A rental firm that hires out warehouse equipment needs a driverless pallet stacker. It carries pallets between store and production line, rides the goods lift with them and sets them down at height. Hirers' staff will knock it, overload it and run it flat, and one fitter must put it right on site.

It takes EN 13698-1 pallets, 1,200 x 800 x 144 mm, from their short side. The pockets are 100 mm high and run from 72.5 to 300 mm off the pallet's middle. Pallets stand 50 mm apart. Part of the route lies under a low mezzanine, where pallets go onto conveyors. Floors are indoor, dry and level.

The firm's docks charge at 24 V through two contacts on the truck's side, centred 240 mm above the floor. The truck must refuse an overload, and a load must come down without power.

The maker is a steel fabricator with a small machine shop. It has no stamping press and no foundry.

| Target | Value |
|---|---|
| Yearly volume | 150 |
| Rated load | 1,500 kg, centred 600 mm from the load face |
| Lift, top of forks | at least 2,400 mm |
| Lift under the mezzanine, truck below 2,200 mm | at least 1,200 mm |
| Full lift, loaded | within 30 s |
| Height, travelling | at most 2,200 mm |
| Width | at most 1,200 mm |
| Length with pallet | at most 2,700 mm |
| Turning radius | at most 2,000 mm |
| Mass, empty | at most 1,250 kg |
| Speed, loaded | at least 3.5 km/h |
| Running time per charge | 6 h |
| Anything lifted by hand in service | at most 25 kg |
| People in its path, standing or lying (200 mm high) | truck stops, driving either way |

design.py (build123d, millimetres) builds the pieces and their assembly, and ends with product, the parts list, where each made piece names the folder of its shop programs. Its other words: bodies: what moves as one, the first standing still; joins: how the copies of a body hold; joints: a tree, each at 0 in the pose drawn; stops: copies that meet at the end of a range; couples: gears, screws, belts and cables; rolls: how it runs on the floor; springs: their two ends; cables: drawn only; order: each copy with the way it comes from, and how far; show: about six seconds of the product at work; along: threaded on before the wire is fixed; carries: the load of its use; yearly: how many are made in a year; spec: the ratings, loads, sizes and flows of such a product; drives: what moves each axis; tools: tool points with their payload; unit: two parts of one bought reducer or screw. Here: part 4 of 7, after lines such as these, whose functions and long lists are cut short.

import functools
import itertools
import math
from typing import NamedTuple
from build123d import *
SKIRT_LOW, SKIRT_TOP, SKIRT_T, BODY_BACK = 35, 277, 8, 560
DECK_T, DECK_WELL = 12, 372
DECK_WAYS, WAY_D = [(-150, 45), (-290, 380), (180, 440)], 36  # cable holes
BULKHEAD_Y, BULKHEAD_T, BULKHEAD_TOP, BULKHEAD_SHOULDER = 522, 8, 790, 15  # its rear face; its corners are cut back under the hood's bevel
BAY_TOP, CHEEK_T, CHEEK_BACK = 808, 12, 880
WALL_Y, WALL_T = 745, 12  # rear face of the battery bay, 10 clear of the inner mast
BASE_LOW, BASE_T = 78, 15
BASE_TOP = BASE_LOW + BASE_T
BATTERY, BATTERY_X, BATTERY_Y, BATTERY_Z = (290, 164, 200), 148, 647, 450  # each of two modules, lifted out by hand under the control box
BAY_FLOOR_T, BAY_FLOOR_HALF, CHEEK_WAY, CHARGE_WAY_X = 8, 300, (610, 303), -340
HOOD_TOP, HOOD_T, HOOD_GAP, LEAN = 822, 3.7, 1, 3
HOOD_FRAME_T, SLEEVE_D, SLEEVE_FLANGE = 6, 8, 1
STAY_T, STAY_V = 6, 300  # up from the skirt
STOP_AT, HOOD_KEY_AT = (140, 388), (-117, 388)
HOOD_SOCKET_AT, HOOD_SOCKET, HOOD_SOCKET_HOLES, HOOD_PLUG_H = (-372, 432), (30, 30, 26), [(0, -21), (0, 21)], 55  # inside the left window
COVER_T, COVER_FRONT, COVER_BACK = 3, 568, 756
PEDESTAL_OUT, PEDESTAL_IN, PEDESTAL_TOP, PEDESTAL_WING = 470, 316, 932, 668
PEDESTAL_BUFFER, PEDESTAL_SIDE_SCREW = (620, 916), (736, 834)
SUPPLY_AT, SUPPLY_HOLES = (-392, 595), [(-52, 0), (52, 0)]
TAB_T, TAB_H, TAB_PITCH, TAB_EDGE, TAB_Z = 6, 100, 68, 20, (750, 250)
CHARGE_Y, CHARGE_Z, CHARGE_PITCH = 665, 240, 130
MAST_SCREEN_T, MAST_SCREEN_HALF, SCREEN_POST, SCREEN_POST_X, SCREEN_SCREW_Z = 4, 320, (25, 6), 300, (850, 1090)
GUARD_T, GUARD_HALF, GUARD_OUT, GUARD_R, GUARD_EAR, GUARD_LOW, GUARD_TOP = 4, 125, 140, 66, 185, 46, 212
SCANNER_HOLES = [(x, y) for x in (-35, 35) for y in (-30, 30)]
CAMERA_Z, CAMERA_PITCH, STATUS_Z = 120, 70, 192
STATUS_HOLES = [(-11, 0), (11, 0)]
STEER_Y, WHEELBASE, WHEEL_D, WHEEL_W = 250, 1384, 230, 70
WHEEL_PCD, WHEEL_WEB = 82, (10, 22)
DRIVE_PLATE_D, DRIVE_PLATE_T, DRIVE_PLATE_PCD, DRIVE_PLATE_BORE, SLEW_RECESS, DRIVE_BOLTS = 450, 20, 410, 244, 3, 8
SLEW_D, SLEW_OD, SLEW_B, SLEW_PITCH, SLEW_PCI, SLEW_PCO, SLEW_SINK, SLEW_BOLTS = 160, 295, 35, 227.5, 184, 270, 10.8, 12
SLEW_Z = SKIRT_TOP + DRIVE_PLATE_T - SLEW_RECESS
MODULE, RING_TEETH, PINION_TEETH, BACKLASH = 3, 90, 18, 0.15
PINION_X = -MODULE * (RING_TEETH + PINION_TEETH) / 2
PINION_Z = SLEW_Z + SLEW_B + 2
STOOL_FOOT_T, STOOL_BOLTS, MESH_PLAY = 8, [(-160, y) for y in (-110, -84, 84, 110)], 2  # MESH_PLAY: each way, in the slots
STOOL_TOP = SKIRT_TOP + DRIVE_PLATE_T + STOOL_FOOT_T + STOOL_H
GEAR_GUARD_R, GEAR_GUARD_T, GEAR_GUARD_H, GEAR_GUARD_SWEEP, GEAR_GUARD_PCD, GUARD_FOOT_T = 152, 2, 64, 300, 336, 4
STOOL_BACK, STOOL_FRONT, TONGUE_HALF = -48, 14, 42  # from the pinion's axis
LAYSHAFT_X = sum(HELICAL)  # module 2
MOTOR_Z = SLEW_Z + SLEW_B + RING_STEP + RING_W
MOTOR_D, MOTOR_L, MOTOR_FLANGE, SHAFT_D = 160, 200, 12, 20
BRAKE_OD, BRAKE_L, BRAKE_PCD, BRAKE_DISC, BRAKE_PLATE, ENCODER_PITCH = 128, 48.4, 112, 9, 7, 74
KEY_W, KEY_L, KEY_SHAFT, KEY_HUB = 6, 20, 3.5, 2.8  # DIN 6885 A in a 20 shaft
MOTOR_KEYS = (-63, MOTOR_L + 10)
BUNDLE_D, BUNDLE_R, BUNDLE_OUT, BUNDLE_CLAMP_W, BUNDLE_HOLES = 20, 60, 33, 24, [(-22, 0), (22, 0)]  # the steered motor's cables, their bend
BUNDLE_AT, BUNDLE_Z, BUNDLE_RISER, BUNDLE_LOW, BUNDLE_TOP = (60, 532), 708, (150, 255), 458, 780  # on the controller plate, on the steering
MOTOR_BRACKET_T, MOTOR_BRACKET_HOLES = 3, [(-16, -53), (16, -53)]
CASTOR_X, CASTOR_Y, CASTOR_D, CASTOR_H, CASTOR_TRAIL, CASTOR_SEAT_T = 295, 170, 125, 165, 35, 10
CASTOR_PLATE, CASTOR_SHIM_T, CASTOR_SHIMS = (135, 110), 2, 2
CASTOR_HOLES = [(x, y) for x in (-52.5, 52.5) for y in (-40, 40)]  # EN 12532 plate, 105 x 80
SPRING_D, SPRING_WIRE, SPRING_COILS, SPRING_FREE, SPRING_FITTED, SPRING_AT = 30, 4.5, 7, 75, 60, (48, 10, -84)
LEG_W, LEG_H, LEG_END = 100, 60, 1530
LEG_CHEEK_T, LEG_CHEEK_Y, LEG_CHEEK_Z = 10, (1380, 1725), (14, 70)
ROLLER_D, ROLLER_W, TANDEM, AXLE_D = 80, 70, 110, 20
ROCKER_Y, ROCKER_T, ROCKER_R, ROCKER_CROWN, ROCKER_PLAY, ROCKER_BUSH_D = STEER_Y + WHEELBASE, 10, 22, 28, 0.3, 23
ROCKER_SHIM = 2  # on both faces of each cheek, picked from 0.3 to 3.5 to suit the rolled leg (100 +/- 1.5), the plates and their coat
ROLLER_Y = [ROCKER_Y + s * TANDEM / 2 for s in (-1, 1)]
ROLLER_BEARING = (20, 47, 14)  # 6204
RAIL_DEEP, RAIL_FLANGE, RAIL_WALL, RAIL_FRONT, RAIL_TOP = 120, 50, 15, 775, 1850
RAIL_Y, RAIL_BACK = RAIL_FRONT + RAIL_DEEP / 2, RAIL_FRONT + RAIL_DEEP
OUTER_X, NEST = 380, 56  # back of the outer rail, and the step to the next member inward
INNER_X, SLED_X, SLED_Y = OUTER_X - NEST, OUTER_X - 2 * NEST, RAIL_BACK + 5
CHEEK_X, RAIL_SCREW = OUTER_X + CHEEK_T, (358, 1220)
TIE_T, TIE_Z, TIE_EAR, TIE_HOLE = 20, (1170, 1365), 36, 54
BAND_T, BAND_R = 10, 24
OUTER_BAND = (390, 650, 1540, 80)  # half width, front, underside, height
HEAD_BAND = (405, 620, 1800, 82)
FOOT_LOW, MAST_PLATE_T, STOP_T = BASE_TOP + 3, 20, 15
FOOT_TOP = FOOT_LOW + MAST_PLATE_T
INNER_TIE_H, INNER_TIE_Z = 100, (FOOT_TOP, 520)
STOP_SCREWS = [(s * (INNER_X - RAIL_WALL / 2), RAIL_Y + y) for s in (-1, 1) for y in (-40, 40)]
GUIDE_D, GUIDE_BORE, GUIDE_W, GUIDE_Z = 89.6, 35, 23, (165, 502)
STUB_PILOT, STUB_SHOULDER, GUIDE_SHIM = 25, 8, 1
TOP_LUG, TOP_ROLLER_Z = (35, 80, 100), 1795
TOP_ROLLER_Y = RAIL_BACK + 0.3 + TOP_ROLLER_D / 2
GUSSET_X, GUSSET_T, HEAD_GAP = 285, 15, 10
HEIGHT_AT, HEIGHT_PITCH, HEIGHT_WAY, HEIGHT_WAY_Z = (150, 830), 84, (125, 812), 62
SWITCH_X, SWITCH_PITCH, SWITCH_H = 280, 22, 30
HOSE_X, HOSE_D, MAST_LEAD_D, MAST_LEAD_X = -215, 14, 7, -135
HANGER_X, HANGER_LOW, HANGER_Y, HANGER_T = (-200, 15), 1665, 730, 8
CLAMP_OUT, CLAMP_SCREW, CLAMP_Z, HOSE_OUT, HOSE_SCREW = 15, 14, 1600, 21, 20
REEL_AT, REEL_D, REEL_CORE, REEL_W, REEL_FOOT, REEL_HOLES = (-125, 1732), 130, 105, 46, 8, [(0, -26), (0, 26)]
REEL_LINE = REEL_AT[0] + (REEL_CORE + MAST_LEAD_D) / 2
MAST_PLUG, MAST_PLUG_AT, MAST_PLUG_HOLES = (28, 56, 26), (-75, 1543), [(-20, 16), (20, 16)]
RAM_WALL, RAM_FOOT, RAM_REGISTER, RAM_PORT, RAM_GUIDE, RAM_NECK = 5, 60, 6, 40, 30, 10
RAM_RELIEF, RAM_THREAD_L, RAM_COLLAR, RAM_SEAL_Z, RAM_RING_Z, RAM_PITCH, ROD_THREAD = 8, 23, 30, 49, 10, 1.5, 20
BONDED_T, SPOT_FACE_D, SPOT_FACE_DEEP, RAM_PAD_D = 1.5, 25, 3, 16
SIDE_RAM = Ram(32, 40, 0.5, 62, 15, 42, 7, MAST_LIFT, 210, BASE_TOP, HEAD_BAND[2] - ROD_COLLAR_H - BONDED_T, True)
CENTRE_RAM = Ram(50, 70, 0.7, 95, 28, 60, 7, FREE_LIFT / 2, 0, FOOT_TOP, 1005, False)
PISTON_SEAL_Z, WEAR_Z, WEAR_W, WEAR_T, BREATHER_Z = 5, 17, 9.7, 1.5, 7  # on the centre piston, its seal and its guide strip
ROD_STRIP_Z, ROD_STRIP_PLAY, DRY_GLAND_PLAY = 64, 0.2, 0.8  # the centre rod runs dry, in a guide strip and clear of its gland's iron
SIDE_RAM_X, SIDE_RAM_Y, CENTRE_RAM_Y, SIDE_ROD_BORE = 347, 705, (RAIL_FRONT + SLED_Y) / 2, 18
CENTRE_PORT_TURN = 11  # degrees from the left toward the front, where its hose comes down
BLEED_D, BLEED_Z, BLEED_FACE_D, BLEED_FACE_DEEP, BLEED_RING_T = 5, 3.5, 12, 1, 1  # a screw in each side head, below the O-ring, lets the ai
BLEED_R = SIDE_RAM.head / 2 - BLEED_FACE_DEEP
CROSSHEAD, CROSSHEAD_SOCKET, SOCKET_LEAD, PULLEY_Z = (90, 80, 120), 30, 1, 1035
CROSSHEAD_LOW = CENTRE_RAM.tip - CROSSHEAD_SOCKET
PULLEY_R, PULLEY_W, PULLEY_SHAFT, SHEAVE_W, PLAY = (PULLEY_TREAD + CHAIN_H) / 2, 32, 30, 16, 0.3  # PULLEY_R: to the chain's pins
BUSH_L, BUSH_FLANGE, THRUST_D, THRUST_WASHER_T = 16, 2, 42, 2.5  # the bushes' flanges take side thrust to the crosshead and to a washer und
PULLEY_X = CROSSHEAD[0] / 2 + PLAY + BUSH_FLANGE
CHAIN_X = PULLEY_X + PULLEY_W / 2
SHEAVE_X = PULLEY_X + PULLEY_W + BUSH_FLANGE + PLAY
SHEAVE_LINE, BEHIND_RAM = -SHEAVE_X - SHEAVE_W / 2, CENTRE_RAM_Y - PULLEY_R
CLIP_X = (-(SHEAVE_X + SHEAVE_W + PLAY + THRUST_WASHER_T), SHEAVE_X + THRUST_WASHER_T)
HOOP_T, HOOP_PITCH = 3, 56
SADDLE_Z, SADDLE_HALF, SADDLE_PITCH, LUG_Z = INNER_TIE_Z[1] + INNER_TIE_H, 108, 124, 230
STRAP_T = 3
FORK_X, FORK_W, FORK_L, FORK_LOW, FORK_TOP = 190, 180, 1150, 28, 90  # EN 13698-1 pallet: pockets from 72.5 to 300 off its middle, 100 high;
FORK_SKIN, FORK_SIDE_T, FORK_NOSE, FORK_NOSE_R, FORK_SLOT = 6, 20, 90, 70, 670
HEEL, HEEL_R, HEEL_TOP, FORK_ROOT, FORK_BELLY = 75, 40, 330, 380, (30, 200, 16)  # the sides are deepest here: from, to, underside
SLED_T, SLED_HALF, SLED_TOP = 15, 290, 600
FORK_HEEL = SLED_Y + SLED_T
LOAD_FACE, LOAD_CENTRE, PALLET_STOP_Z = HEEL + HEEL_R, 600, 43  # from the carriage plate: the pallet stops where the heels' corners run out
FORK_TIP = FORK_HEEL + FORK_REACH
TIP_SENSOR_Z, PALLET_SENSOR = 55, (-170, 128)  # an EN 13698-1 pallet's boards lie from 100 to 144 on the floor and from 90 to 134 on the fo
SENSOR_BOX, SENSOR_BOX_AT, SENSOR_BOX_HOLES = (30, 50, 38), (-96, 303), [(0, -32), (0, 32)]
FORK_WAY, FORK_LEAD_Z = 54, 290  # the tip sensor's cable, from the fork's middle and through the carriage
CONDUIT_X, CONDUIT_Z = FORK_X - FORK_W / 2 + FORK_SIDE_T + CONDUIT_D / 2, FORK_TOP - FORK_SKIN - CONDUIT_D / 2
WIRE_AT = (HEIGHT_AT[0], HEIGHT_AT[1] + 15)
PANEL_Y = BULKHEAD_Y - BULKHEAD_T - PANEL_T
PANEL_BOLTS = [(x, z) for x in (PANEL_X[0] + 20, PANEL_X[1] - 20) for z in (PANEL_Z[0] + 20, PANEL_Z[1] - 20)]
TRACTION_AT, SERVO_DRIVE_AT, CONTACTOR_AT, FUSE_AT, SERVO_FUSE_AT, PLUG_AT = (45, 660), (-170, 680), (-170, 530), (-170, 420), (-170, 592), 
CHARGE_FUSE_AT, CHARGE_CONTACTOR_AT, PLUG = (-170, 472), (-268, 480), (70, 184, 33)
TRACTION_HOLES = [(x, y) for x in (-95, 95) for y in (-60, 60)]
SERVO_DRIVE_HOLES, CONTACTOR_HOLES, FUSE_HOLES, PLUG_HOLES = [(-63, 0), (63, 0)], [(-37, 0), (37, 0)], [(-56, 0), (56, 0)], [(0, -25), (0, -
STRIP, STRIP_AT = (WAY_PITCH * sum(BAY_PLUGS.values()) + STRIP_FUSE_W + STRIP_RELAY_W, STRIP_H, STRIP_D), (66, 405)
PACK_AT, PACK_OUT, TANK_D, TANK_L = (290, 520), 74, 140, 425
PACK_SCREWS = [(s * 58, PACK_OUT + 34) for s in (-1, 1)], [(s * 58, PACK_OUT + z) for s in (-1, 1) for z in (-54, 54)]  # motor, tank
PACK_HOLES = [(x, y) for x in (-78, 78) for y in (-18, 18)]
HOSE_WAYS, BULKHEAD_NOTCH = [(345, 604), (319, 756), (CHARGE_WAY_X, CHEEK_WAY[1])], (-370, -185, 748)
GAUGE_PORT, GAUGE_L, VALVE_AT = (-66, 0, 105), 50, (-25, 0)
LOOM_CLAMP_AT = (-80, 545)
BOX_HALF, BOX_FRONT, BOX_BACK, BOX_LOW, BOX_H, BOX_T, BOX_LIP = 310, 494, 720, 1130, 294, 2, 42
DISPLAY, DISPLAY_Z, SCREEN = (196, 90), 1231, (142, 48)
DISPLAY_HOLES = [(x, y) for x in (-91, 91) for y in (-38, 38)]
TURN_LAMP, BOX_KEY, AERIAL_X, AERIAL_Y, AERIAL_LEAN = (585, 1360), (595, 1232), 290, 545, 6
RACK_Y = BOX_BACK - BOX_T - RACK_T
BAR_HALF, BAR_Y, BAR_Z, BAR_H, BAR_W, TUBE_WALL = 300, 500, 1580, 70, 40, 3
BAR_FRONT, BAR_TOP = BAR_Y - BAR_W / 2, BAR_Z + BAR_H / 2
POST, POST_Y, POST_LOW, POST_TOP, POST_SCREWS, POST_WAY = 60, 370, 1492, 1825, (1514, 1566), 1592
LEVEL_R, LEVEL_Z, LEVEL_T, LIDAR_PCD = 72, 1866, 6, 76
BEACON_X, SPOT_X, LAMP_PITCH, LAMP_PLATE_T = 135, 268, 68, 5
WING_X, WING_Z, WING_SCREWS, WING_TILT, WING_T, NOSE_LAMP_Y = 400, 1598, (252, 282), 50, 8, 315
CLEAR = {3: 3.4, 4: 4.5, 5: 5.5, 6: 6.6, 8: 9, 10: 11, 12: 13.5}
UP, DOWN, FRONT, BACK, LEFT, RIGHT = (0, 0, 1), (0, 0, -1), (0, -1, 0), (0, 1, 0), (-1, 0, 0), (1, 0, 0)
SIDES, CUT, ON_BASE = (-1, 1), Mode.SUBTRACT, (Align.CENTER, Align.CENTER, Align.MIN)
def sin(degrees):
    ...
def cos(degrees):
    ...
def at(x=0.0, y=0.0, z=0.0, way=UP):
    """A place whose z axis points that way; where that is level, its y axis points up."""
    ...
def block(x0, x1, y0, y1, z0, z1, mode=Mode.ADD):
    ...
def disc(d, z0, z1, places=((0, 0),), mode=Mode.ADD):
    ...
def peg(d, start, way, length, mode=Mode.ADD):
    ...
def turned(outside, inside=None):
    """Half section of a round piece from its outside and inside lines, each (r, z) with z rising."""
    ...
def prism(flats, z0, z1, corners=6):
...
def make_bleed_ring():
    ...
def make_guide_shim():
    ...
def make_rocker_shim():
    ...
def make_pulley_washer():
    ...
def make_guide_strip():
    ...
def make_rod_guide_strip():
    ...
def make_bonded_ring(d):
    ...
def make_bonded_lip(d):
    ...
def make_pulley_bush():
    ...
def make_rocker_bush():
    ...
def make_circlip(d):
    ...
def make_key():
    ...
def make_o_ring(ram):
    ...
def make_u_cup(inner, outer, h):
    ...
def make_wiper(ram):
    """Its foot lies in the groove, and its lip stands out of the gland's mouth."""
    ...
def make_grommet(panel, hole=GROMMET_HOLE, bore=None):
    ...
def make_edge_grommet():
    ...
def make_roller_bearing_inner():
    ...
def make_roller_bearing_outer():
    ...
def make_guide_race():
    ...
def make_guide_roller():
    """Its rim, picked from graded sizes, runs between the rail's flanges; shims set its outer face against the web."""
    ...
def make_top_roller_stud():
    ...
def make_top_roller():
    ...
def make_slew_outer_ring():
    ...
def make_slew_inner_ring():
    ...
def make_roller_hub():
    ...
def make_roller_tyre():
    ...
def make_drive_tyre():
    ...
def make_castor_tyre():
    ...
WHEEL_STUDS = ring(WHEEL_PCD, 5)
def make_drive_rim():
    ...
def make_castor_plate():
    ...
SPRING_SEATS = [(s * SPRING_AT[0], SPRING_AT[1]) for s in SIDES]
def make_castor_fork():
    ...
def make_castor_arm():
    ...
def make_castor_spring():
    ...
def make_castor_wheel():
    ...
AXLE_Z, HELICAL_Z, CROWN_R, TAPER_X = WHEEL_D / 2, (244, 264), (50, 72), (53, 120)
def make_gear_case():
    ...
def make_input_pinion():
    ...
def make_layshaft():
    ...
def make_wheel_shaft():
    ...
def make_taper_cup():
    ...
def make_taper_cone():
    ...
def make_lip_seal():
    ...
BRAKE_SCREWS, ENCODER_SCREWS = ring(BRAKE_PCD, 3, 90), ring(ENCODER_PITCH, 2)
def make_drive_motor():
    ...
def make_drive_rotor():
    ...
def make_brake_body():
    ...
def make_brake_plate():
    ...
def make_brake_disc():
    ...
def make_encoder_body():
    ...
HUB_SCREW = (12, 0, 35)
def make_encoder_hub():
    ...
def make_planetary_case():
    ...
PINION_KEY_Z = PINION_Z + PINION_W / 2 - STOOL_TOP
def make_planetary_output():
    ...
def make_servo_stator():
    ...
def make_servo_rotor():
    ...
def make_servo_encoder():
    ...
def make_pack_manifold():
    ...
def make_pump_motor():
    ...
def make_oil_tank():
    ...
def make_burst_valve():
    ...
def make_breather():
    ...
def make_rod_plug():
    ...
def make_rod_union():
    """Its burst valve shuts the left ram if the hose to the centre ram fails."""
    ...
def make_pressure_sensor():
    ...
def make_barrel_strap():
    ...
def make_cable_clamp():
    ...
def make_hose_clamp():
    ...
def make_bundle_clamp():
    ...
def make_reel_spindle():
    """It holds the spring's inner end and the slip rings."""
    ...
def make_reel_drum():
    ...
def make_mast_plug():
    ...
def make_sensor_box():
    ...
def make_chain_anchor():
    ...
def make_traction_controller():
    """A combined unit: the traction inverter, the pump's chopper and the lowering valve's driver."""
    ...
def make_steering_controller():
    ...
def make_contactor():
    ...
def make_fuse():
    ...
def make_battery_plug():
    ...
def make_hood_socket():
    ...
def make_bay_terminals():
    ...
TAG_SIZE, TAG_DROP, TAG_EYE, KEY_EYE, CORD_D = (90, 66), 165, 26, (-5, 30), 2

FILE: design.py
def make_key_cord():
    """Hangs from the key's eye, whose middle is its origin."""
    top, low = -1.15, TAG_EYE - TAG_DROP - KEY_EYE[0] + 1.8
    with BuildPart() as cord:
        with BuildSketch(Plane.YZ, mode=Mode.PRIVATE) as loop:
            SlotOverall(top - low, 12, rotation=90)
        with BuildSketch(Plane.XZ):
            with Locations((0, top)):
                Circle(CORD_D / 2)
        sweep(path=Pos(0, 0, (top + low) / 2) * loop.sketch.wire())
    return cord.part


def make_display_case():
    with BuildPart() as case:
        with BuildSketch():
            RectangleRounded(*DISPLAY, 8)
        extrude(amount=9)
        chamfer(case.edges().group_by(Axis.Z)[-1], 3)
        block(-80, 80, -30, 30, -32, 0)
        block(-84, 84, -33, 33, 7, 9, CUT)
        block(-SCREEN[0] / 2, SCREEN[0] / 2, -SCREEN[1] / 2, SCREEN[1] / 2, 4, 9, CUT)
        disc(4, 0, 5.5, DISPLAY_HOLES, CUT)
    return case.part


def make_display_screen():
    with BuildPart() as screen:
        block(-SCREEN[0] / 2, SCREEN[0] / 2, -SCREEN[1] / 2, SCREEN[1] / 2, 4, 6.5)
    return screen.part


def panel_device(front):
    """A 22 mm panel device with that outline before the panel."""
    return turned([(9, -42), (9, -16), (11, -16), (11, 0), *front])


def make_panel_lamp():
    with BuildPart() as lamp:
        revolve(panel_device([(15, 0), (15, 8), (13, 13), (7, 16)]), Axis.Z)
    return lamp.part


def make_push_button():
    with BuildPart() as button:
        revolve(panel_device([(15, 0), (15, 8), (13.5, 10), (11.5, 10), (11.5, 8), (11, 8), (11, 11.5), (10, 12)]), Axis.Z)
    return button.part


def make_service_socket():
    with BuildPart() as socket:
        revolve(panel_device([]), Axis.Z)
        block(-15, 15, -18, 18, 0, 4)
        block(-7, 7, -8, 8, -10, 4, CUT)
    return socket.part


def make_key_switch():
    with BuildPart() as switch:
        revolve(panel_device([(15, 0), (15, 9), (9.5, 9), (9.5, 14)]), Axis.Z)
        block(-2, 2, -11, 11, 14, 42)
        peg(5, (-2, *KEY_EYE), RIGHT, 4, CUT)
    return switch.part


def make_hood_key():
    with BuildPart() as switch:
        revolve(panel_device([(15, 0), (15, 12), (9.5, 12), (9.5, 16)]), Axis.Z)
        with BuildSketch():
            SlotOverall(76, 34)
        extrude(amount=5)
        block(-10, 10, -2, 2, 16, 40)
    return switch.part


def make_stop_button():
    with BuildPart() as button:
        revolve(panel_device([(15, 0), (15, 11), (9, 11), (9, 22), (27, 26), (30, 30), (29, 37), (18, 42)]), Axis.Z)
    return button.part

def make_aerial():
    with BuildPart() as aerial:
        revolve(turned([(5, -10), (5, 0), (12, 0), (12, 16), (8, 20), (8, 28)]), Axis.Z)
        peg(20, (0, -11, 30), BACK, 22)  # its knuckle
        with Locations(Pos(0, 0, 30) * Rot(0, AERIAL_LEAN, 0)):
            Cone(7, 3.5, 118, align=ON_BASE)
    return aerial.part


# ======== Bought: sensors and lamps
def make_lidar_base():
    with BuildPart() as base:
        with BuildSketch():
            RectangleRounded(100, 100, 14)
        extrude(amount=42)
        disc(84, 42, 50)
        disc(12, 42, 62, [(43, 24)])  # the cap of its service socket
        disc(5, 0, 10, LIDAR_SCREWS, CUT)
    return base.part


def make_lidar_window():
    with BuildPart() as window:
        revolve(turned([(38, 50), (41, 103)]), Axis.Z)
    return window.part


def make_lidar_cap():
    with BuildPart() as cap:
        revolve(turned([(43, 103), (43, 110), (38, 113)]), Axis.Z)
    return cap.part


def make_scanner_body():
    with BuildPart() as body:
        with BuildSketch():
            RectangleRounded(108, 102, 20)
        extrude(amount=78)
        block(-38, 38, 30, 51, 78, 130)
        revolve(turned([(52, 130), (52, 138), (46, 143)]), Axis.Z)
        disc(5, 0, 10, SCANNER_HOLES, CUT)
    return body.part


SCANNER_COVER_SCREWS = [(s * 44, y) for s in SIDES for y in (-38, 0)]


def make_scanner_cover_screw():
    with BuildPart() as screw:
        revolve(turned([(3.5, 0), (3.5, 2), (2.5, 3)]), Axis.Z)
        add(prism(2.5, 1, 3), mode=CUT)
    return screw.part


def make_scanner_window():
    with BuildPart() as window:
        revolve(turned([(36, 78), (50, 130)]), Axis.Z)
        block(-60, 60, 30, 60, 78, 130, CUT)
    return window.part


CAMERA_PANES = [(-38, 0, 30, 28), (38, 0, 30, 28), (0, 9, 24, 12), (0, -9, 24, 12)]


def make_camera_body():
    with BuildPart() as body:
        with BuildSketch():
            RectangleRounded(140, 64, 8)
        extrude(amount=24)
        chamfer(body.edges().group_by(Axis.Z)[-1], 3)
        block(-56, 56, -17, 17, 21, 23)
        disc(4, 0, 9, [(s * CAMERA_PITCH / 2, 0) for s in SIDES], CUT)
    return body.part


def camera_pane(w, h):
    with BuildPart() as pane:
        with BuildSketch():
            RectangleRounded(w, h, 4)
        extrude(amount=1.5)
    return pane.part


def make_camera_emitter():
    return camera_pane(*CAMERA_PANES[0][2:])


def make_camera_lens():
    return camera_pane(*CAMERA_PANES[2][2:])


def make_status_lamp():
    with BuildPart() as lamp:
        with BuildSketch():
            RectangleRounded(34, 32, 6)
        extrude(amount=10)
        chamfer(lamp.edges().group_by(Axis.Z)[-1], 2)
        disc(8, -12, 0)
        disc(3, 0, 7, STATUS_HOLES, CUT)
    return lamp.part


def make_beacon_base():
    with BuildPart() as base:
        revolve(turned([(46, 0), (46, 14), (43, 22)]), Axis.Z)
        disc(5, 0, 10, [(0, s * LAMP_PITCH / 2) for s in SIDES], CUT)
    return base.part


def make_beacon_lens():
    with BuildPart() as lens:
        revolve(turned([(42, 22), (42, 120), (39, 127), (32, 130)]), Axis.Z)
    return lens.part


SPOT_AIM = Pos(0, 0, 76) * Rot(115, 0, 0)
NOSE_AIM = Pos(0, 0, -40) * Rot(125, 0, 0)


def finned_head(w, h, deep):
    """A lamp's housing; it shines along z."""
    with BuildPart() as head:
        with BuildSketch(Plane.XY.offset(-deep / 2)):
            RectangleRounded(w, h, h / 4)
        extrude(amount=deep)
        for x in range(-int(w / 2) + 20, int(w / 2) - 15, 12):
            block(x - 2.5, x + 2.5, -h, h, -deep, 12 - deep / 2, CUT)
    return head.part


def lamp_lens(w, h, deep, aim):
    with BuildPart() as lens:
        with BuildSketch(Plane(aim).offset(deep / 2)):
            RectangleRounded(w, h, h / 3)
        extrude(amount=4)
    return lens.part


def make_spot_body():
    with BuildPart() as body:
        add(SPOT_AIM * finned_head(104, 84, 56))
        block(-12, 12, -42, 42, 0, 10)
        block(-57, 57, -14, 14, 6, 10)
        for s in SIDES:
            block(s * 51, s * 57, -14, 14, 6, 88)
        disc(5, 0, 9, [(0, s * LAMP_PITCH / 2) for s in SIDES], CUT)
    return body.part


def make_spot_lens():
    return lamp_lens(84, 62, 56, SPOT_AIM)


def make_nose_lamp_body():
    with BuildPart() as body:
        add(NOSE_AIM * finned_head(144, 44, 44))
        block(-14, 14, -12, 12, -24, 0)
        disc(8, -14, 0, mode=CUT)
    return body.part


def make_nose_lamp_lens():
    return lamp_lens(130, 30, 44, NOSE_AIM)


WING_AIM = Pos(0, 0, -50) * Rot(0, 90, 0)


def make_line_lamp_body():
    with BuildPart() as body:
        add(WING_AIM * finned_head(92, 58, 72))
        disc(26, -6, 0)
        disc(8, -14, 0, mode=CUT)
    return body.part


def make_line_lamp_lens():
    return lamp_lens(78, 42, 72, WING_AIM)


def make_photo_sensor():
    with BuildPart() as sensor:
        disc(18, -5.5, 30)
        disc(16.5, 30, 40)
    return sensor.part


def make_height_encoder():
    with BuildPart() as encoder:
        block(-50, 50, -30, 30, 0, 5)
        block(-32, 32, -30, 30, 5, 75)
        disc(12, 75, 90, [(0, 15)])
        disc(CLEAR[5], 0, 5, HEIGHT_HOLES, CUT)
    return encoder.part


def make_mast_switch():
    with BuildPart() as switch:
        block(-18, 18, -12, 14, 0, SWITCH_H)
        disc(CLEAR[4], 0, SWITCH_H, SWITCH_HOLES, CUT)
    return switch.part


# ======== Places
DRIVE = at(0, STEER_Y)
DRIVE_WHEEL = at(0, STEER_Y, AXLE_Z, RIGHT)
MOTOR = at(0, STEER_Y, MOTOR_Z)
BRAKE = MOTOR * Pos(0, 0, MOTOR_L)
ENCODER = BRAKE * Pos(0, 0, BRAKE_L)
SERVO = at(PINION_X, STEER_Y, STOOL_TOP)
MESH = Rot(0, 0, 180 / PINION_TEETH)
PINION = at(PINION_X, STEER_Y, PINION_Z) * MESH
FLIP = Rot(180, 0, 0)
CASTORS = [at(s * CASTOR_X, CASTOR_Y, CASTOR_H) for s in SIDES]
CASTOR_WHEELS = [at(s * CASTOR_X, CASTOR_Y + CASTOR_TRAIL, CASTOR_D / 2, RIGHT) for s in SIDES]
ROCKERS = [at(s * FORK_X, ROCKER_Y, ROLLER_D / 2, RIGHT) for s in SIDES]
ROCKER_PLATES = [place * Pos(0, 0, z) for place in ROCKERS for z in (-ROCKER_HALF, ROCKER_HALF - ROCKER_T)]
ROLLERS = [at(s * FORK_X, y, ROLLER_D / 2, RIGHT) for s in SIDES for y in ROLLER_Y]
ROLLER_SEATS = [place * Pos(0, 0, z) for place in ROLLERS for z in (-ROLLER_W / 2, ROLLER_W / 2 - ROLLER_BEARING[2])]
STUBS = [at(s * x, RAIL_Y, z, (s, 0, 0)) for x in (INNER_X, SLED_X) for s in SIDES for z in GUIDE_Z]
GUIDES = [place * Pos(0, 0, STUB_SHOULDER + GUIDE_SHIM) for place in STUBS]
TOP_ROLLERS = [at(s * (OUTER_X - RAIL_FLANGE), TOP_ROLLER_Y, TOP_ROLLER_Z, (-s, 0, 0)) for s in SIDES]
PULLEYS = [at(x, CENTRE_RAM_Y, PULLEY_Z, RIGHT) for x in (-PULLEY_X - PULLEY_W, PULLEY_X)]
SHEAVE = at(-SHEAVE_X - SHEAVE_W, CENTRE_RAM_Y, PULLEY_Z, RIGHT)
ANCHORS = [at(s * CHAIN_X, CENTRE_RAM_Y + y, z) for y, z in ((-PULLEY_R, SADDLE_Z), (PULLEY_R, LUG_Z)) for s in SIDES]
PACK = at(PACK_AT[0], BULKHEAD_Y - BULKHEAD_T, PACK_AT[1], FRONT)
CHARGER = at(-PEDESTAL_OUT, CHARGE_Y, CHARGE_Z, LEFT)
PEDESTAL_PLACES = [at(-PEDESTAL_OUT, y, z, LEFT) for y, z in (PEDESTAL_BUFFER, PEDESTAL_SIDE_SCREW)]
CAMERA = at(0, -GUARD_OUT, CAMERA_Z, FRONT)
LIDAR = at(0, POST_Y, LEVEL_Z + LEVEL_T)
BEACON, SPOT = (at(x, BAR_Y, BAR_TOP + LAMP_PLATE_T) for x in (BEACON_X, SPOT_X))
NOSE_LAMP = at(0, NOSE_LAMP_Y, POST_LOW - LAMP_PLATE_T)
LINE_LAMPS = [at(s * WING_X, BAR_FRONT, WING_Z, FRONT) * Rot(0, 0, s * (90 - WING_TILT) - 90) for s in SIDES]
FACE_PLACES = [at(x, BOX_FRONT, z, FRONT) for x, z in FACE_DEVICES]
SIDE_PLACES = [at(s * BOX_HALF, y, z, (s, 0, 0)) for s, (y, z) in ((-1, TURN_LAMP), (1, TURN_LAMP), (-1, BOX_KEY))]
JUNCTION = at(SENSOR_BOX_AT[0], SLED_Y, SENSOR_BOX_AT[1], FRONT)
SUPPLY = at(*SUPPLY_AT, PEDESTAL_TOP)
TAG = at(-BOX_HALF - KEY_EYE[1], BOX_KEY[0], BOX_KEY[1] - TAG_DROP, FRONT)
TIE_MIDDLE = INNER_TIE_Z[1] + INNER_TIE_H / 2
BAND_BACK = OUTER_BAND[1] + BAND_T
CLAMPS = [at(REEL_LINE, BAND_BACK, CLAMP_Z, BACK), *[at(x, RAIL_FRONT, TIE_MIDDLE, BACK) for x in (MAST_LEAD_X, SHEAVE_LINE)]]
BUNDLE_CLAMPS = [at(BUNDLE_AT[0], PANEL_Y, BUNDLE_AT[1], FRONT), at(0, STEER_Y - BUNDLE_OUT, BUNDLE_Z, BACK)]
REEL = at(REEL_AT[0], HANGER_Y - HANGER_T, REEL_AT[1], FRONT)
MAST_PLUG_PLACE = at(MAST_PLUG_AT[0], BAND_BACK, MAST_PLUG_AT[1], BACK)
HOSE_CLAMPS = [at(HOSE_X, RAIL_FRONT, TIE_MIDDLE, BACK), at(LOOM_CLAMP_AT[0], PANEL_Y, LOOM_CLAMP_AT[1], FRONT)]
CENTRE_FOOT, CENTRE_PORT_WAY = at(0, CENTRE_RAM_Y, CENTRE_RAM.base) * Rot(0, 0, CENTRE_PORT_TURN - 90), (-cos(CENTRE_PORT_TURN), -sin(CENTRE_PORT_TURN), 0)
PORTS = [*[at(s * SIDE_RAM_X, SIDE_RAM_Y - port_r(SIDE_RAM), SIDE_RAM.base + RAM_PORT, FRONT) for s in SIDES], CENTRE_FOOT * at(0, -port_r(CENTRE_RAM), RAM_PORT, FRONT)]
ROD_SEALS, ROD_ENDS, ROD_PORTS = ([at(s * SIDE_RAM_X, SIDE_RAM_Y, SIDE_RAM.tip + z) for s in SIDES] for z in (0, BONDED_T, BONDED_T + ROD_END_TOP))
BLEEDS = [at(s * SIDE_RAM_X, SIDE_RAM_Y - BLEED_R, head_z(SIDE_RAM) + BLEED_Z, FRONT) for s in SIDES]
GAUGE = PACK * at(*GAUGE_PORT, LEFT)
EYES = [*[at(s * FORK_X, FORK_TIP - FORK_SKIN, TIP_SENSOR_Z, FRONT) for s in SIDES], at(PALLET_SENSOR[0], FORK_HEEL, PALLET_SENSOR[1], FRONT)]
DRIVE_TOP = DRIVE * Pos(0, 0, SKIRT_TOP + DRIVE_PLATE_T)
KEY_SEATS = [base * at(SHAFT_D / 2 - KEY_SHAFT, 0, z, RIGHT) * Rot(0, 0, 90) for base, z in (*[(MOTOR, z) for z in MOTOR_KEYS], (SERVO * MESH, PINION_KEY_Z))]
BATTERIES = [at(s * BATTERY_X, BATTERY_Y, BATTERY_Z) for s in SIDES]
HOOD_PLACES = [at(x, y, HOOD_TOP) for x, y in (STOP_AT, HOOD_KEY_AT)]
HOOD_SOCKET_PLACE = at(*HOOD_SOCKET_AT, SKIRT_TOP)


def sides(z):
    return [at(s * SIDE_RAM_X, SIDE_RAM_Y, z) for s in SIDES]


def handed(z, t):
    """A flat piece of the right side, and the same turned over on the left."""
    return [at(z=z + t) * Rot(0, 180, 0), at(z=z)]


def centre(z):
    return at(0, CENTRE_RAM_Y, z)


def seal_z(ram):
    return (head_z(ram) + RAM_SEAL_Z if ram.plunger else piston_z(ram) + PISTON_SEAL_Z) + ram.seal_h + 1


def on_panel(place, out=0.0):
    return at(place[0], PANEL_Y - out, place[1], FRONT)


def on_rack(place, out=0.0):
    return at(place[0], RACK_Y - out, place[1], FRONT)


def spread(base, places, z=0.0):
    return [base * Pos(u, v, z) for u, v in places]


def under(base, places, z=0.0):
    return [place * FLIP for place in spread(base, places, z)]


def copies(piece, places):
    return [place * piece for place in places]


if __name__ == "__main__":
    assembly = Compound(children=[
        at(z=BASE_LOW) * make_base_plate(),  # Base plate-1
        *copies(make_leg(), [at(s * FORK_X, BULKHEAD_Y, BASE_LOW - LEG_H / 2, BACK) for s in SIDES]),  # Leg
        *copies(make_leg_cheek(), [at(s * FORK_X + x, 0, 0, RIGHT) for s in SIDES for x in (-LEG_W / 2 - LEG_CHEEK_T, LEG_W / 2)]),  # Leg cheek
        *copies(make_rocker_stop(), [at(s * FORK_X, ROCKER_Y, LEG_CHEEK_Z[1]) for s in SIDES]),  # Rocker stop
        at(0, WALL_Y, 0, FRONT) * make_rear_wall(),  # Rear wall-1
        at(0, BULKHEAD_Y, 0, FRONT) * make_bulkhead(),  # Bulkhead-1
        *copies(make_cheek(), [at(x, 0, 0, RIGHT) for x in (-CHEEK_X, OUTER_X)]),  # Cheek
        at(z=BATTERY_Z - BAY_FLOOR_T) * make_bay_floor(),  # Bay floor-1
        at(z=SKIRT_TOP - DECK_T) * make_deck(),  # Deck-1
        make_skirt(),  # Skirt-1
        *copies(make_button_screw(6, 8), SKIRT_SCREW_PLACES),  # Skirt screw
        *copies(make_skirt_tie(), handed(SKIRT_LOW + 8, DECK_T)),  # Skirt tie
        *copies(make_frame_stay(), handed(SKIRT_TOP + STAY_V, STAY_T)),  # Frame stay
        *copies(make_castor_seat(), [place * Pos(0, 0, CASTOR_SHIMS * CASTOR_SHIM_T) for place in CASTORS]),  # Castor seat
        *copies(make_hood_frame(), [at(z=SKIRT_TOP) * Location(flank(s).offset(z)) for s, z in ((-1, HOOD_T), (1, -HOOD_T - HOOD_FRAME_T))]),  # Hood frame
        *copies(make_pedestal_tab(), [at(-CHEEK_X, COVER_FRONT + COVER_T, TAB_Z[0], BACK), *[at(-CHEEK_X, COVER_BACK - COVER_T - TAB_T, z, BACK) for z in TAB_Z]]),  # Pedestal tab
        *copies(make_cover_tab(), [at(CHEEK_X, COVER_BACK - COVER_T, z, FRONT) for z in TAB_Z]),  # Cover tab
        *copies(make_outer_rail(), [at(s * OUTER_X, RAIL_Y, BASE_TOP) * Rot(0, 0, s * 90) for s in SIDES]),  # Outer rail
        at(-RAIL_SCREW[0], RAIL_FRONT, RAIL_SCREW[1], FRONT) * make_button_screw(8, 8),  # Rail screw-1
        *copies(make_roller_lug(), [at(s * (OUTER_X - RAIL_FLANGE + TOP_LUG[0] / 2), RAIL_BACK + TOP_LUG[1] / 2, TOP_ROLLER_Z) for s in SIDES]),  # Roller lug
        *copies(make_mast_tie(), [at(z=z) for z in TIE_Z]),  # Mast tie
        *copies(make_screen_post(), [at(s * SCREEN_POST_X, WALL_Y - WALL_T, 0, BACK) for s in SIDES]),  # Screen post
        at(z=OUTER_BAND[2]) * make_outer_band(),  # Outer band-1
        *copies(make_grommet(DECK_T, WAY_D), spread(at(), DECK_WAYS, SKIRT_TOP - DECK_T)),  # Deck grommet
        *copies(make_grommet(BULKHEAD_T, WAY_D), [at(x, BULKHEAD_Y, z, FRONT) for x, z in HOSE_WAYS]),  # Hose grommet
        at(HEIGHT_WAY[0], BULKHEAD_Y, HEIGHT_WAY_Z, FRONT) * make_grommet(BULKHEAD_T, 16),  # Bulkhead grommet-1
        at(sum(BULKHEAD_NOTCH[:2]) / 2, BULKHEAD_Y - BULKHEAD_T / 2, BULKHEAD_NOTCH[2]) * make_edge_grommet(),  # Edge grommet-1
        at(-CHEEK_X, *CHEEK_WAY, RIGHT) * make_grommet(CHEEK_T, 50),  # Cheek grommet-1
        *copies(make_grommet(TIE_T, TIE_HOLE, tube_d(SIDE_RAM)), sides(TIE_Z[1])),  # Ram grommet

        *copies(make_roller_hub(), ROLLERS),  # Roller hub
        *copies(make_roller_tyre(), ROLLERS),  # Roller tyre
        *copies(make_roller_bearing_outer(), ROLLER_SEATS),  # Roller bearing outer ring
        *copies(make_roller_bearing_inner(), ROLLER_SEATS),  # Roller bearing inner ring
        *copies(make_inner_spacer(), [place * Pos(0, 0, -INNER_SPACER_L / 2) for place in ROLLERS]),  # Inner spacer
        *copies(make_outer_spacer(), [place * Pos(0, 0, z) for place in ROLLERS for z in (-ROLLER_W / 2 - OUTER_SPACER_L, ROLLER_W / 2)]),  # Outer spacer
        *copies(make_roller_axle(), [place * Pos(0, 0, -ROCKER_HALF) for place in ROLLERS]),  # Roller axle
        *copies(make_rocker_plate(), ROCKER_PLATES),  # Rocker plate
        *copies(make_rocker_bush(), ROCKER_PLATES),  # Rocker bush
        *copies(make_set_screw(6, 10), [place * at(s * TANDEM / 2, -AXLE[1][0] - 10, ROCKER_T / 2, FRONT) for place in ROCKER_PLATES for s in SIDES]),  # Axle set screw
        *copies(make_rocker_shim(), [place * Pos(0, 0, z) for place in ROCKERS for z in (-STACK_HALF, -LEG_W / 2, LEG_W / 2 - ROCKER_SHIM, STACK_HALF - ROCKER_SHIM)]),  # Rocker shim
        *copies(make_rocker_pin(), [place * Pos(0, 0, -STACK_HALF) for place in ROCKERS]),  # Rocker pin
        *copies(make_circlip(20), [place * Pos(0, 0, PIN_GRIP + 0.05 - STACK_HALF) for place in ROCKERS]),  # Axle clip
        *copies(make_castor_plate(), CASTORS),  # Castor plate
        *copies(make_castor_fork(), CASTORS),  # Castor fork
        *copies(make_castor_arm(), CASTORS),  # Castor arm
        *copies(make_castor_spring(), [p for place in CASTORS for p in spread(place, SPRING_SEATS, SPRING_AT[2])]),  # Castor spring
        *copies(make_castor_wheel(), CASTOR_WHEELS),  # Castor wheel
        *copies(make_castor_tyre(), CASTOR_WHEELS),  # Castor tyre
        *copies(make_castor_shim(), [place * Pos(0, 0, k * CASTOR_SHIM_T) for k in range(CASTOR_SHIMS) for place in CASTORS]),  # Castor shim
        *copies(make_hex_bolt(10, 20), [p for place in CASTORS for p in under(place, CASTOR_HOLES, -6)]),  # Castor bolt

        at(0, STEER_Y, SKIRT_TOP) * make_drive_plate(),  # Drive plate-1
        DRIVE_TOP * make_stool_foot(),  # Stool foot-1
        *copies(make_stool_washer(), spread(DRIVE_TOP, STOOL_BOLTS, STOOL_FOOT_T)),  # Stool washer
        *copies(make_cap_screw(10, 25), spread(DRIVE_TOP, STOOL_BOLTS, STOOL_FOOT_T + 2)),  # Stool screw
        SERVO * make_steering_stool(),  # Steering stool-1
        SERVO * at(STOOL_BACK + 5, 0, 0, RIGHT) * make_stool_wall(),  # Stool wall-1
        DRIVE_TOP * Rot(0, 0, -GEAR_GUARD_SWEEP / 2) * make_gear_guard(),  # Gear guard-1
        DRIVE_TOP * Pos(0, 0, GEAR_GUARD_H) * make_gear_lid(),  # Gear lid-1
        *copies(make_guard_foot(), [DRIVE_TOP * Rot(0, 0, 120 * k) for k in range(3)]),  # Guard foot
        *copies(make_cap_screw(6, 12), spread(DRIVE_TOP, GUARD_FEET, GUARD_FOOT_T)),  # Gear guard screw
        *copies(make_hex_bolt(12, 35), spread(DRIVE_TOP, PLATE_BOLTS)),  # Drive plate bolt
        at(0, STEER_Y, SLEW_Z) * make_slew_outer_ring(),  # Slewing outer ring-1
        at(0, STEER_Y, SLEW_Z) * make_slew_inner_ring(),  # Slewing inner ring-1
        *copies(make_cap_screw(10, 40), spread(DRIVE, SLEW_OUTER_BOLTS, SLEW_Z + SLEW_B - SLEW_SINK)),  # Slewing screw
        at(0, STEER_Y, SLEW_Z + SLEW_B) * make_ring_gear(),  # Ring gear-1
        DRIVE * make_gear_case(),  # Gear case-1
        DRIVE * make_input_pinion(),  # Input pinion-1
        at(LAYSHAFT_X, STEER_Y) * make_layshaft(),  # Layshaft-1
        DRIVE_WHEEL * make_wheel_shaft(),  # Wheel shaft-1
        *copies(make_taper_cup(), [DRIVE_WHEEL * Pos(0, 0, TAPER_X[0] + 19) * FLIP, DRIVE_WHEEL * Pos(0, 0, TAPER_X[1])]),  # Taper cup
        *copies(make_taper_cone(), [DRIVE_WHEEL * Pos(0, 0, TAPER_X[0] + 19) * FLIP, DRIVE_WHEEL * Pos(0, 0, TAPER_X[1])]),  # Taper cone
        DRIVE_WHEEL * Pos(0, 0, TAPER_X[0] - 8) * make_lip_seal(),  # Lip seal-1
        DRIVE_WHEEL * make_drive_rim(),  # Drive rim-1
        DRIVE_WHEEL * make_drive_tyre(),  # Drive tyre-1
        *copies(make_nut(12), under(DRIVE_WHEEL, WHEEL_STUDS, WHEEL_WEB[0])),  # Wheel nut
        MOTOR * make_drive_motor(),  # Drive motor-1
        MOTOR * make_drive_rotor(),  # Drive rotor-1
        *copies(make_cap_screw(10, 90), spread(MOTOR, SLEW_INNER_BOLTS, MOTOR_FLANGE)),  # Motor screw
        *copies(make_key(), KEY_SEATS),  # Key
        BRAKE * make_brake_body(),  # Brake body-1
        BRAKE * make_brake_plate(),  # Brake plate-1
        BRAKE * make_brake_disc(),  # Brake disc-1
        *copies(make_cap_screw(6, 60), spread(ENCODER, BRAKE_SCREWS)),  # Brake screw
        ENCODER * make_encoder_body(),  # Motor encoder-1
        ENCODER * make_encoder_hub(),  # Encoder hub-1
        ENCODER * at(*HUB_SCREW, RIGHT) * make_set_screw(3, 6),  # Hub set screw-1
        *copies(make_cap_screw(4, 10), spread(ENCODER, ENCODER_SCREWS, 2)),  # Encoder screw
        ENCODER * make_motor_bracket(),  # Motor bracket-1
        *copies(make_cap_screw(5, 12), spread(ENCODER, MOTOR_BRACKET_HOLES, MOTOR_BRACKET_T)),  # Motor bracket screw
        *copies(make_bundle_clamp(), BUNDLE_CLAMPS),  # Bundle clamp
        *copies(make_cap_screw(5, 16), [p for place in BUNDLE_CLAMPS for p in spread(place, BUNDLE_HOLES, 6)]),  # Bundle screw
        SERVO * make_planetary_case(),  # Planetary case-1
        SERVO * MESH * make_planetary_output(),  # Planetary output-1
        SERVO * make_servo_stator(),  # Steering stator-1
        SERVO * make_servo_rotor(),  # Steering rotor-1
        SERVO * make_servo_encoder(),  # Steering encoder-1
        *copies(make_cap_screw(6, 16), spread(SERVO, STOOL_HOLES, 10)),  # Servo screw
        PINION * make_steering_pinion(),  # Steering pinion-1
        PINION * FLIP * make_pinion_washer(),  # Pinion washer-1
        PINION * FLIP * Pos(0, 0, 2) * make_cap_screw(6, 16),  # Pinion screw-1

        at(z=FOOT_LOW) * make_foot_plate(),  # Foot plate-1
        *copies(make_inner_rail(), [at(s * INNER_X, RAIL_Y, FOOT_TOP) * Rot(0, 0, s * 90) for s in SIDES]),  # Inner rail

        *copies(make_inner_tie(), [at(0, RAIL_FRONT, z, FRONT) for z in INNER_TIE_Z]),  # Inner tie
        at(z=HEAD_BAND[2]) * make_head_plate(),  # Head plate-1
        at(z=HEAD_BAND[2]) * make_head_band(),  # Head band-1
        *copies(make_head_gusset(), [at(x, 0, 0, RIGHT) for x in (-GUSSET_X - GUSSET_T, GUSSET_X)]),  # Head gusset
        at(0, HANGER_Y, 0, FRONT) * make_cable_hanger(),  # Cable hanger-1
        REEL * make_reel_spindle(),  # Reel spindle-1
        REEL * make_reel_drum(),  # Reel drum-1
        *copies(make_cap_screw(6, 14), under(REEL, REEL_HOLES, -HANGER_T)),  # Reel screw
        MAST_PLUG_PLACE * make_mast_plug(),  # Mast plug-1
        *copies(make_cap_screw(4, 12), spread(MAST_PLUG_PLACE, MAST_PLUG_HOLES, 4)),  # Mast plug screw
        *copies(make_cable_clamp(), CLAMPS),  # Cable clamp
        *copies(make_hose_clamp(), HOSE_CLAMPS),  # Hose clamp
        *copies(make_cap_screw(6, 12), [*[place * Pos(-CLAMP_SCREW, 0, 6) for place in CLAMPS], *[place * Pos(-HOSE_SCREW, 0, 6) for place in HOSE_CLAMPS]]),  # Clamp screw
        at(z=RAIL_TOP) * make_stop_plate(),  # Stop plate-1
        *copies(make_cap_screw(8, 30), spread(at(), STOP_SCREWS, RAIL_TOP + STOP_T)),  # Stop plate screw
        *copies(make_stub_axle(), STUBS),  # Stub axle
        *copies(make_guide_race(), GUIDES),  # Guide race
        *copies(make_guide_roller(), GUIDES),  # Guide roller
        *copies(make_guide_shim(), [place * Pos(0, 0, z) for place in GUIDES for z in (-GUIDE_SHIM, GUIDE_W)]),  # Guide shim
        *copies(make_circlip(35), [place * Pos(0, 0, GUIDE_W + GUIDE_SHIM + 0.05) for place in GUIDES]),  # Guide clip
        *copies(make_top_roller_stud(), TOP_ROLLERS),  # Top roller stud
        *copies(make_top_roller(), TOP_ROLLERS),  # Top roller
        *copies(make_top_roller_nut(), [place * Pos(0, 0, -TOP_LUG[0]) * FLIP for place in TOP_ROLLERS]),  # Top roller nut

        *copies(make_side_foot(), sides(SIDE_RAM.base)),  # Side foot
        *copies(make_side_barrel(), sides(SIDE_RAM.base + RAM_FOOT)),  # Side barrel
        *copies(make_side_head(), sides(head_z(SIDE_RAM))),  # Side head
        *copies(make_bleed_ring(), BLEEDS),  # Bleed ring
        *copies(make_cap_screw(BLEED_D, 8), [place * Pos(0, 0, BLEED_RING_T) for place in BLEEDS]),  # Bleed screw
        *copies(make_side_gland(), sides(head_z(SIDE_RAM))),  # Side gland
        *copies(make_o_ring(SIDE_RAM), sides(head_z(SIDE_RAM) + RAM_RING_Z)),  # Side O-ring
        *copies(make_u_cup(SIDE_RAM.rod, SIDE_RAM.seal, SIDE_RAM.seal_h), [place * FLIP for place in sides(seal_z(SIDE_RAM))]),  # Side rod seal
        *copies(make_wiper(SIDE_RAM), sides(head_z(SIDE_RAM) + wiper_z(SIDE_RAM))),  # Side wiper
        *copies(make_side_piston(), sides(piston_z(SIDE_RAM))),  # Side piston
        *copies(make_stop_tube(), sides(piston_z(SIDE_RAM) + RAM_GUIDE)),  # Stop tube
        *copies(make_side_rod(), sides(rod_z(SIDE_RAM))),  # Side rod
        *copies(make_cap_screw(10, 30), [place * FLIP for place in sides(BASE_LOW)]),  # Side ram screw
        *copies(make_bonded_ring(ROD_THREAD), ROD_SEALS),  # Union seal ring
        *copies(make_bonded_lip(ROD_THREAD), ROD_SEALS),  # Union seal lip
        *copies(make_rod_end(), ROD_ENDS),  # Rod end
        *copies(make_rod_nut(), sides(HEAD_BAND[2] + MAST_PLATE_T)),  # Rod nut
        ROD_PORTS[0] * Pos(0, 0, BONDED_T) * make_rod_union(),  # Rod union-1
        ROD_PORTS[1] * Pos(0, 0, BONDED_T) * make_rod_plug(),  # Rod plug-1
        CENTRE_FOOT * make_centre_foot(),  # Centre foot-1
        centre(CENTRE_RAM.base + RAM_FOOT) * make_centre_barrel(),  # Centre barrel-1
        centre(head_z(CENTRE_RAM)) * make_centre_head(),  # Centre head-1
        centre(head_z(CENTRE_RAM)) * make_centre_gland(),  # Centre gland-1
        at(0, CENTRE_RAM_Y - CENTRE_RAM.head / 2, head_z(CENTRE_RAM) + BREATHER_Z, FRONT) * make_breather(),  # Breather-1
        centre(seal_z(CENTRE_RAM)) * FLIP * make_u_cup(CENTRE_RAM.seal, CENTRE_RAM.bore, CENTRE_RAM.seal_h),  # Centre piston seal-1
        centre(piston_z(CENTRE_RAM) + WEAR_Z) * make_guide_strip(),  # Guide strip-1
        centre(head_z(CENTRE_RAM) + ROD_STRIP_Z) * make_rod_guide_strip(),  # Rod guide strip-1
        centre(head_z(CENTRE_RAM) + wiper_z(CENTRE_RAM)) * make_wiper(CENTRE_RAM),  # Centre wiper-1
        centre(piston_z(CENTRE_RAM)) * make_centre_piston(),  # Centre piston-1
        centre(rod_z(CENTRE_RAM)) * make_centre_rod(),  # Centre rod-1
        centre(FOOT_LOW) * FLIP * make_cap_screw(10, 35),  # Centre ram screw-1
        at(z=SADDLE_Z) * make_saddle(),  # Saddle-1
        centre(SADDLE_Z) * make_barrel_strap(),  # Barrel strap-1
        *copies(make_cap_screw(8, 20), [at(s * SADDLE_PITCH / 2, CENTRE_RAM_Y + STRAP_T, SADDLE_Z + MAST_PLATE_T / 2, BACK) for s in SIDES]),  # Saddle screw
        at(SHEAVE_LINE, BEHIND_RAM, SADDLE_Z) * make_grommet(MAST_PLATE_T, 12),  # Saddle grommet-1
        *copies(make_bonded_ring(14), [*PORTS, *ROD_PORTS, GAUGE]),  # Port seal ring
        *copies(make_bonded_lip(14), [*PORTS, *ROD_PORTS, GAUGE]),  # Port seal lip
        *copies(make_burst_valve(), [place * Pos(0, 0, BONDED_T) for place in PORTS]),  # Burst valve
        centre(CROSSHEAD_LOW) * make_crosshead(),  # Crosshead-1
        at(0, CENTRE_RAM_Y - CENTRE_RAM.rod / 2 - 8, CROSSHEAD_LOW + CROSSHEAD_SOCKET / 2, FRONT) * make_set_screw(8, 8),  # Rod set screw-1
        at(0, CENTRE_RAM_Y - PULLEY_SHAFT / 2 + 0.02 - 20, PULLEY_Z, FRONT) * make_set_screw(8, 20),  # Shaft set screw-1
        at(0, CENTRE_RAM_Y, PULLEY_Z, RIGHT) * make_pulley_shaft(),  # Pulley shaft-1
        *copies(make_chain_pulley(), PULLEYS),  # Chain pulley
        *copies(make_pulley_bush(), [place * face for place in PULLEYS for face in (FLIP, Pos(0, 0, PULLEY_W))]),  # Pulley bush
        SHEAVE * make_cable_sheave(),  # Cable sheave-1
        *copies(make_pulley_washer(), [at(x, CENTRE_RAM_Y, PULLEY_Z, RIGHT) for x in (CLIP_X[0], CLIP_X[1] - THRUST_WASHER_T)]),  # Pulley washer
        *copies(make_circlip(30), [at(x, CENTRE_RAM_Y, PULLEY_Z, RIGHT) for x in (CLIP_X[0] - 1.55, CLIP_X[1] + 0.05)]),  # Pulley clip
        centre(CROSSHEAD_LOW + CROSSHEAD[2]) * make_chain_hoop(),  # Chain hoop-1
        *copies(make_cap_screw(6, 12), spread(centre(CROSSHEAD_LOW + CROSSHEAD[2]), HOOP_HOLES, HOOP_T)),  # Hoop screw
        *copies(make_chain_anchor(), ANCHORS),  # Chain anchor
        *copies(make_nut(12), [place * turn for place in ANCHORS for turn in (Pos(0, 0, MAST_PLATE_T), FLIP)]),  # Anchor nut

        at(0, FORK_HEEL, 0, FRONT) * make_carriage_plate(),  # Carriage plate-1
        *copies(make_carriage_web(), [at(x, 0, 0, RIGHT) for x in (-SLED_X, SLED_X - MAST_PLATE_T)]),  # Carriage web
        *copies(make_chain_lug(), handed(LUG_Z, MAST_PLATE_T)),  # Chain lug
        at(*WIRE_AT, LUG_Z, DOWN) * make_cap_screw(5, 10),  # Wire screw-1
        *copies(make_fork_side(), [at(s * FORK_X + x, FORK_HEEL, 0, RIGHT) for s in SIDES for x in (-FORK_W / 2, FORK_W / 2 - FORK_SIDE_T)]),  # Fork side
        *copies(make_fork_top(), [at(s * FORK_X, FORK_HEEL, FORK_TOP - FORK_SKIN) for s in SIDES]),  # Fork top
        at(0, FORK_HEEL, HEEL_TOP) * make_heel_tie(),  # Heel tie-1
        at(0, FORK_HEEL, PALLET_STOP_Z) * make_pallet_stop(),  # Pallet stop-1
        *copies(make_fork_nose(), [at(s * FORK_X, FORK_TIP, FORK_LOW) for s in SIDES]),  # Fork nose
        *copies(make_fork_conduit(), [at(s * CONDUIT_X, 0, CONDUIT_Z, BACK) for s in SIDES]),  # Fork conduit
        *copies(make_photo_sensor(), EYES),  # Photo sensor
        *copies(make_sensor_nut(), [*EYES[:2], EYES[2] * FLIP]),  # Sensor nut
        JUNCTION * make_sensor_box(),  # Sensor box-1
        *copies(make_cap_screw(4, 12), spread(JUNCTION, SENSOR_BOX_HOLES, 4)),  # Sensor box screw
        *copies(make_grommet(FORK_SKIN, 12), [at(s * (FORK_X - FORK_WAY), FORK_HEEL + HEEL / 2, FORK_TOP - FORK_SKIN) for s in SIDES]),  # Fork grommet
        *copies(make_grommet(SLED_T, 16), [at(s * (FORK_X - FORK_WAY), SLED_Y, FORK_LEAD_Z, BACK) for s in SIDES]),  # Carriage grommet
        at(*HEIGHT_AT, BASE_TOP) * make_height_encoder(),  # Height encoder-1
        *copies(make_cap_screw(5, 16), spread(at(*HEIGHT_AT, BASE_TOP), HEIGHT_HOLES, 5)),  # Height encoder screw
        at(*SWITCH_AT, TIE_Z[1] + TIE_T) * make_mast_switch(),  # Mast switch-1
        *copies(make_cap_screw(4, 40), spread(at(*SWITCH_AT, TIE_Z[1] + TIE_T), SWITCH_HOLES, SWITCH_H)),  # Mast switch screw

        PACK * make_pack_manifold(),  # Pump manifold-1
        PACK * make_pump_motor(),  # Pump motor-1
        PACK * make_oil_tank(),  # Oil tank-1
        GAUGE * Pos(0, 0, BONDED_T) * make_pressure_sensor(),  # Pressure sensor-1
        *copies(make_cap_screw(6, 16), [PACK * at(x, s * 36, z, (0, s, 0)) for s, places in zip((1, -1), PACK_SCREWS) for x, z in places]),  # Pump flange screw
        *copies(make_cap_screw(8, 16), spread(PACK, PACK_HOLES, 8)),  # Pump screw
        at(0, BULKHEAD_Y - BULKHEAD_T, 0, FRONT) * make_controller_plate(),  # Controller plate-1
        *copies(make_cap_screw(8, 20), [on_panel(p) for p in PANEL_BOLTS]),  # Controller plate screw
        on_panel(TRACTION_AT) * make_traction_controller(),  # Traction controller-1
        *copies(make_cap_screw(6, 20), spread(on_panel(TRACTION_AT), TRACTION_HOLES, 12)),  # Controller screw
        on_panel(SERVO_DRIVE_AT) * make_steering_controller(),  # Steering controller-1
        on_panel(CONTACTOR_AT) * make_contactor(),  # Main contactor-1
        on_panel(FUSE_AT) * make_fuse(),  # Main fuse-1
        on_panel(SERVO_FUSE_AT) * make_fuse(),  # Steering fuse-1
        on_panel(CHARGE_FUSE_AT) * make_fuse(),  # Charging fuse-1
        on_panel(CHARGE_CONTACTOR_AT) * Rot(0, 0, 90) * make_contactor(),  # Charging contactor-1
        *copies(make_cap_screw(5, 12), [on_panel(p, 5) for p in PANEL_SCREWS]),  # Panel screw
        on_panel(PLUG_AT) * make_battery_plug(),  # Battery plug-1
        *copies(make_cap_screw(5, 40), spread(on_panel(PLUG_AT), PLUG_HOLES, PLUG[2])),  # Plug screw
        on_panel(STRIP_AT) * make_bay_terminals(),  # Bay terminals-1
        *copies(make_cap_screw(4, 10), spread(on_panel(STRIP_AT), ears(STRIP), 3.5)),  # Terminal screw
        HOOD_SOCKET_PLACE * make_hood_socket(),  # Hood socket-1
        *copies(make_cap_screw(4, 12), spread(HOOD_SOCKET_PLACE, HOOD_SOCKET_HOLES, 3.5)),  # Hood socket screw
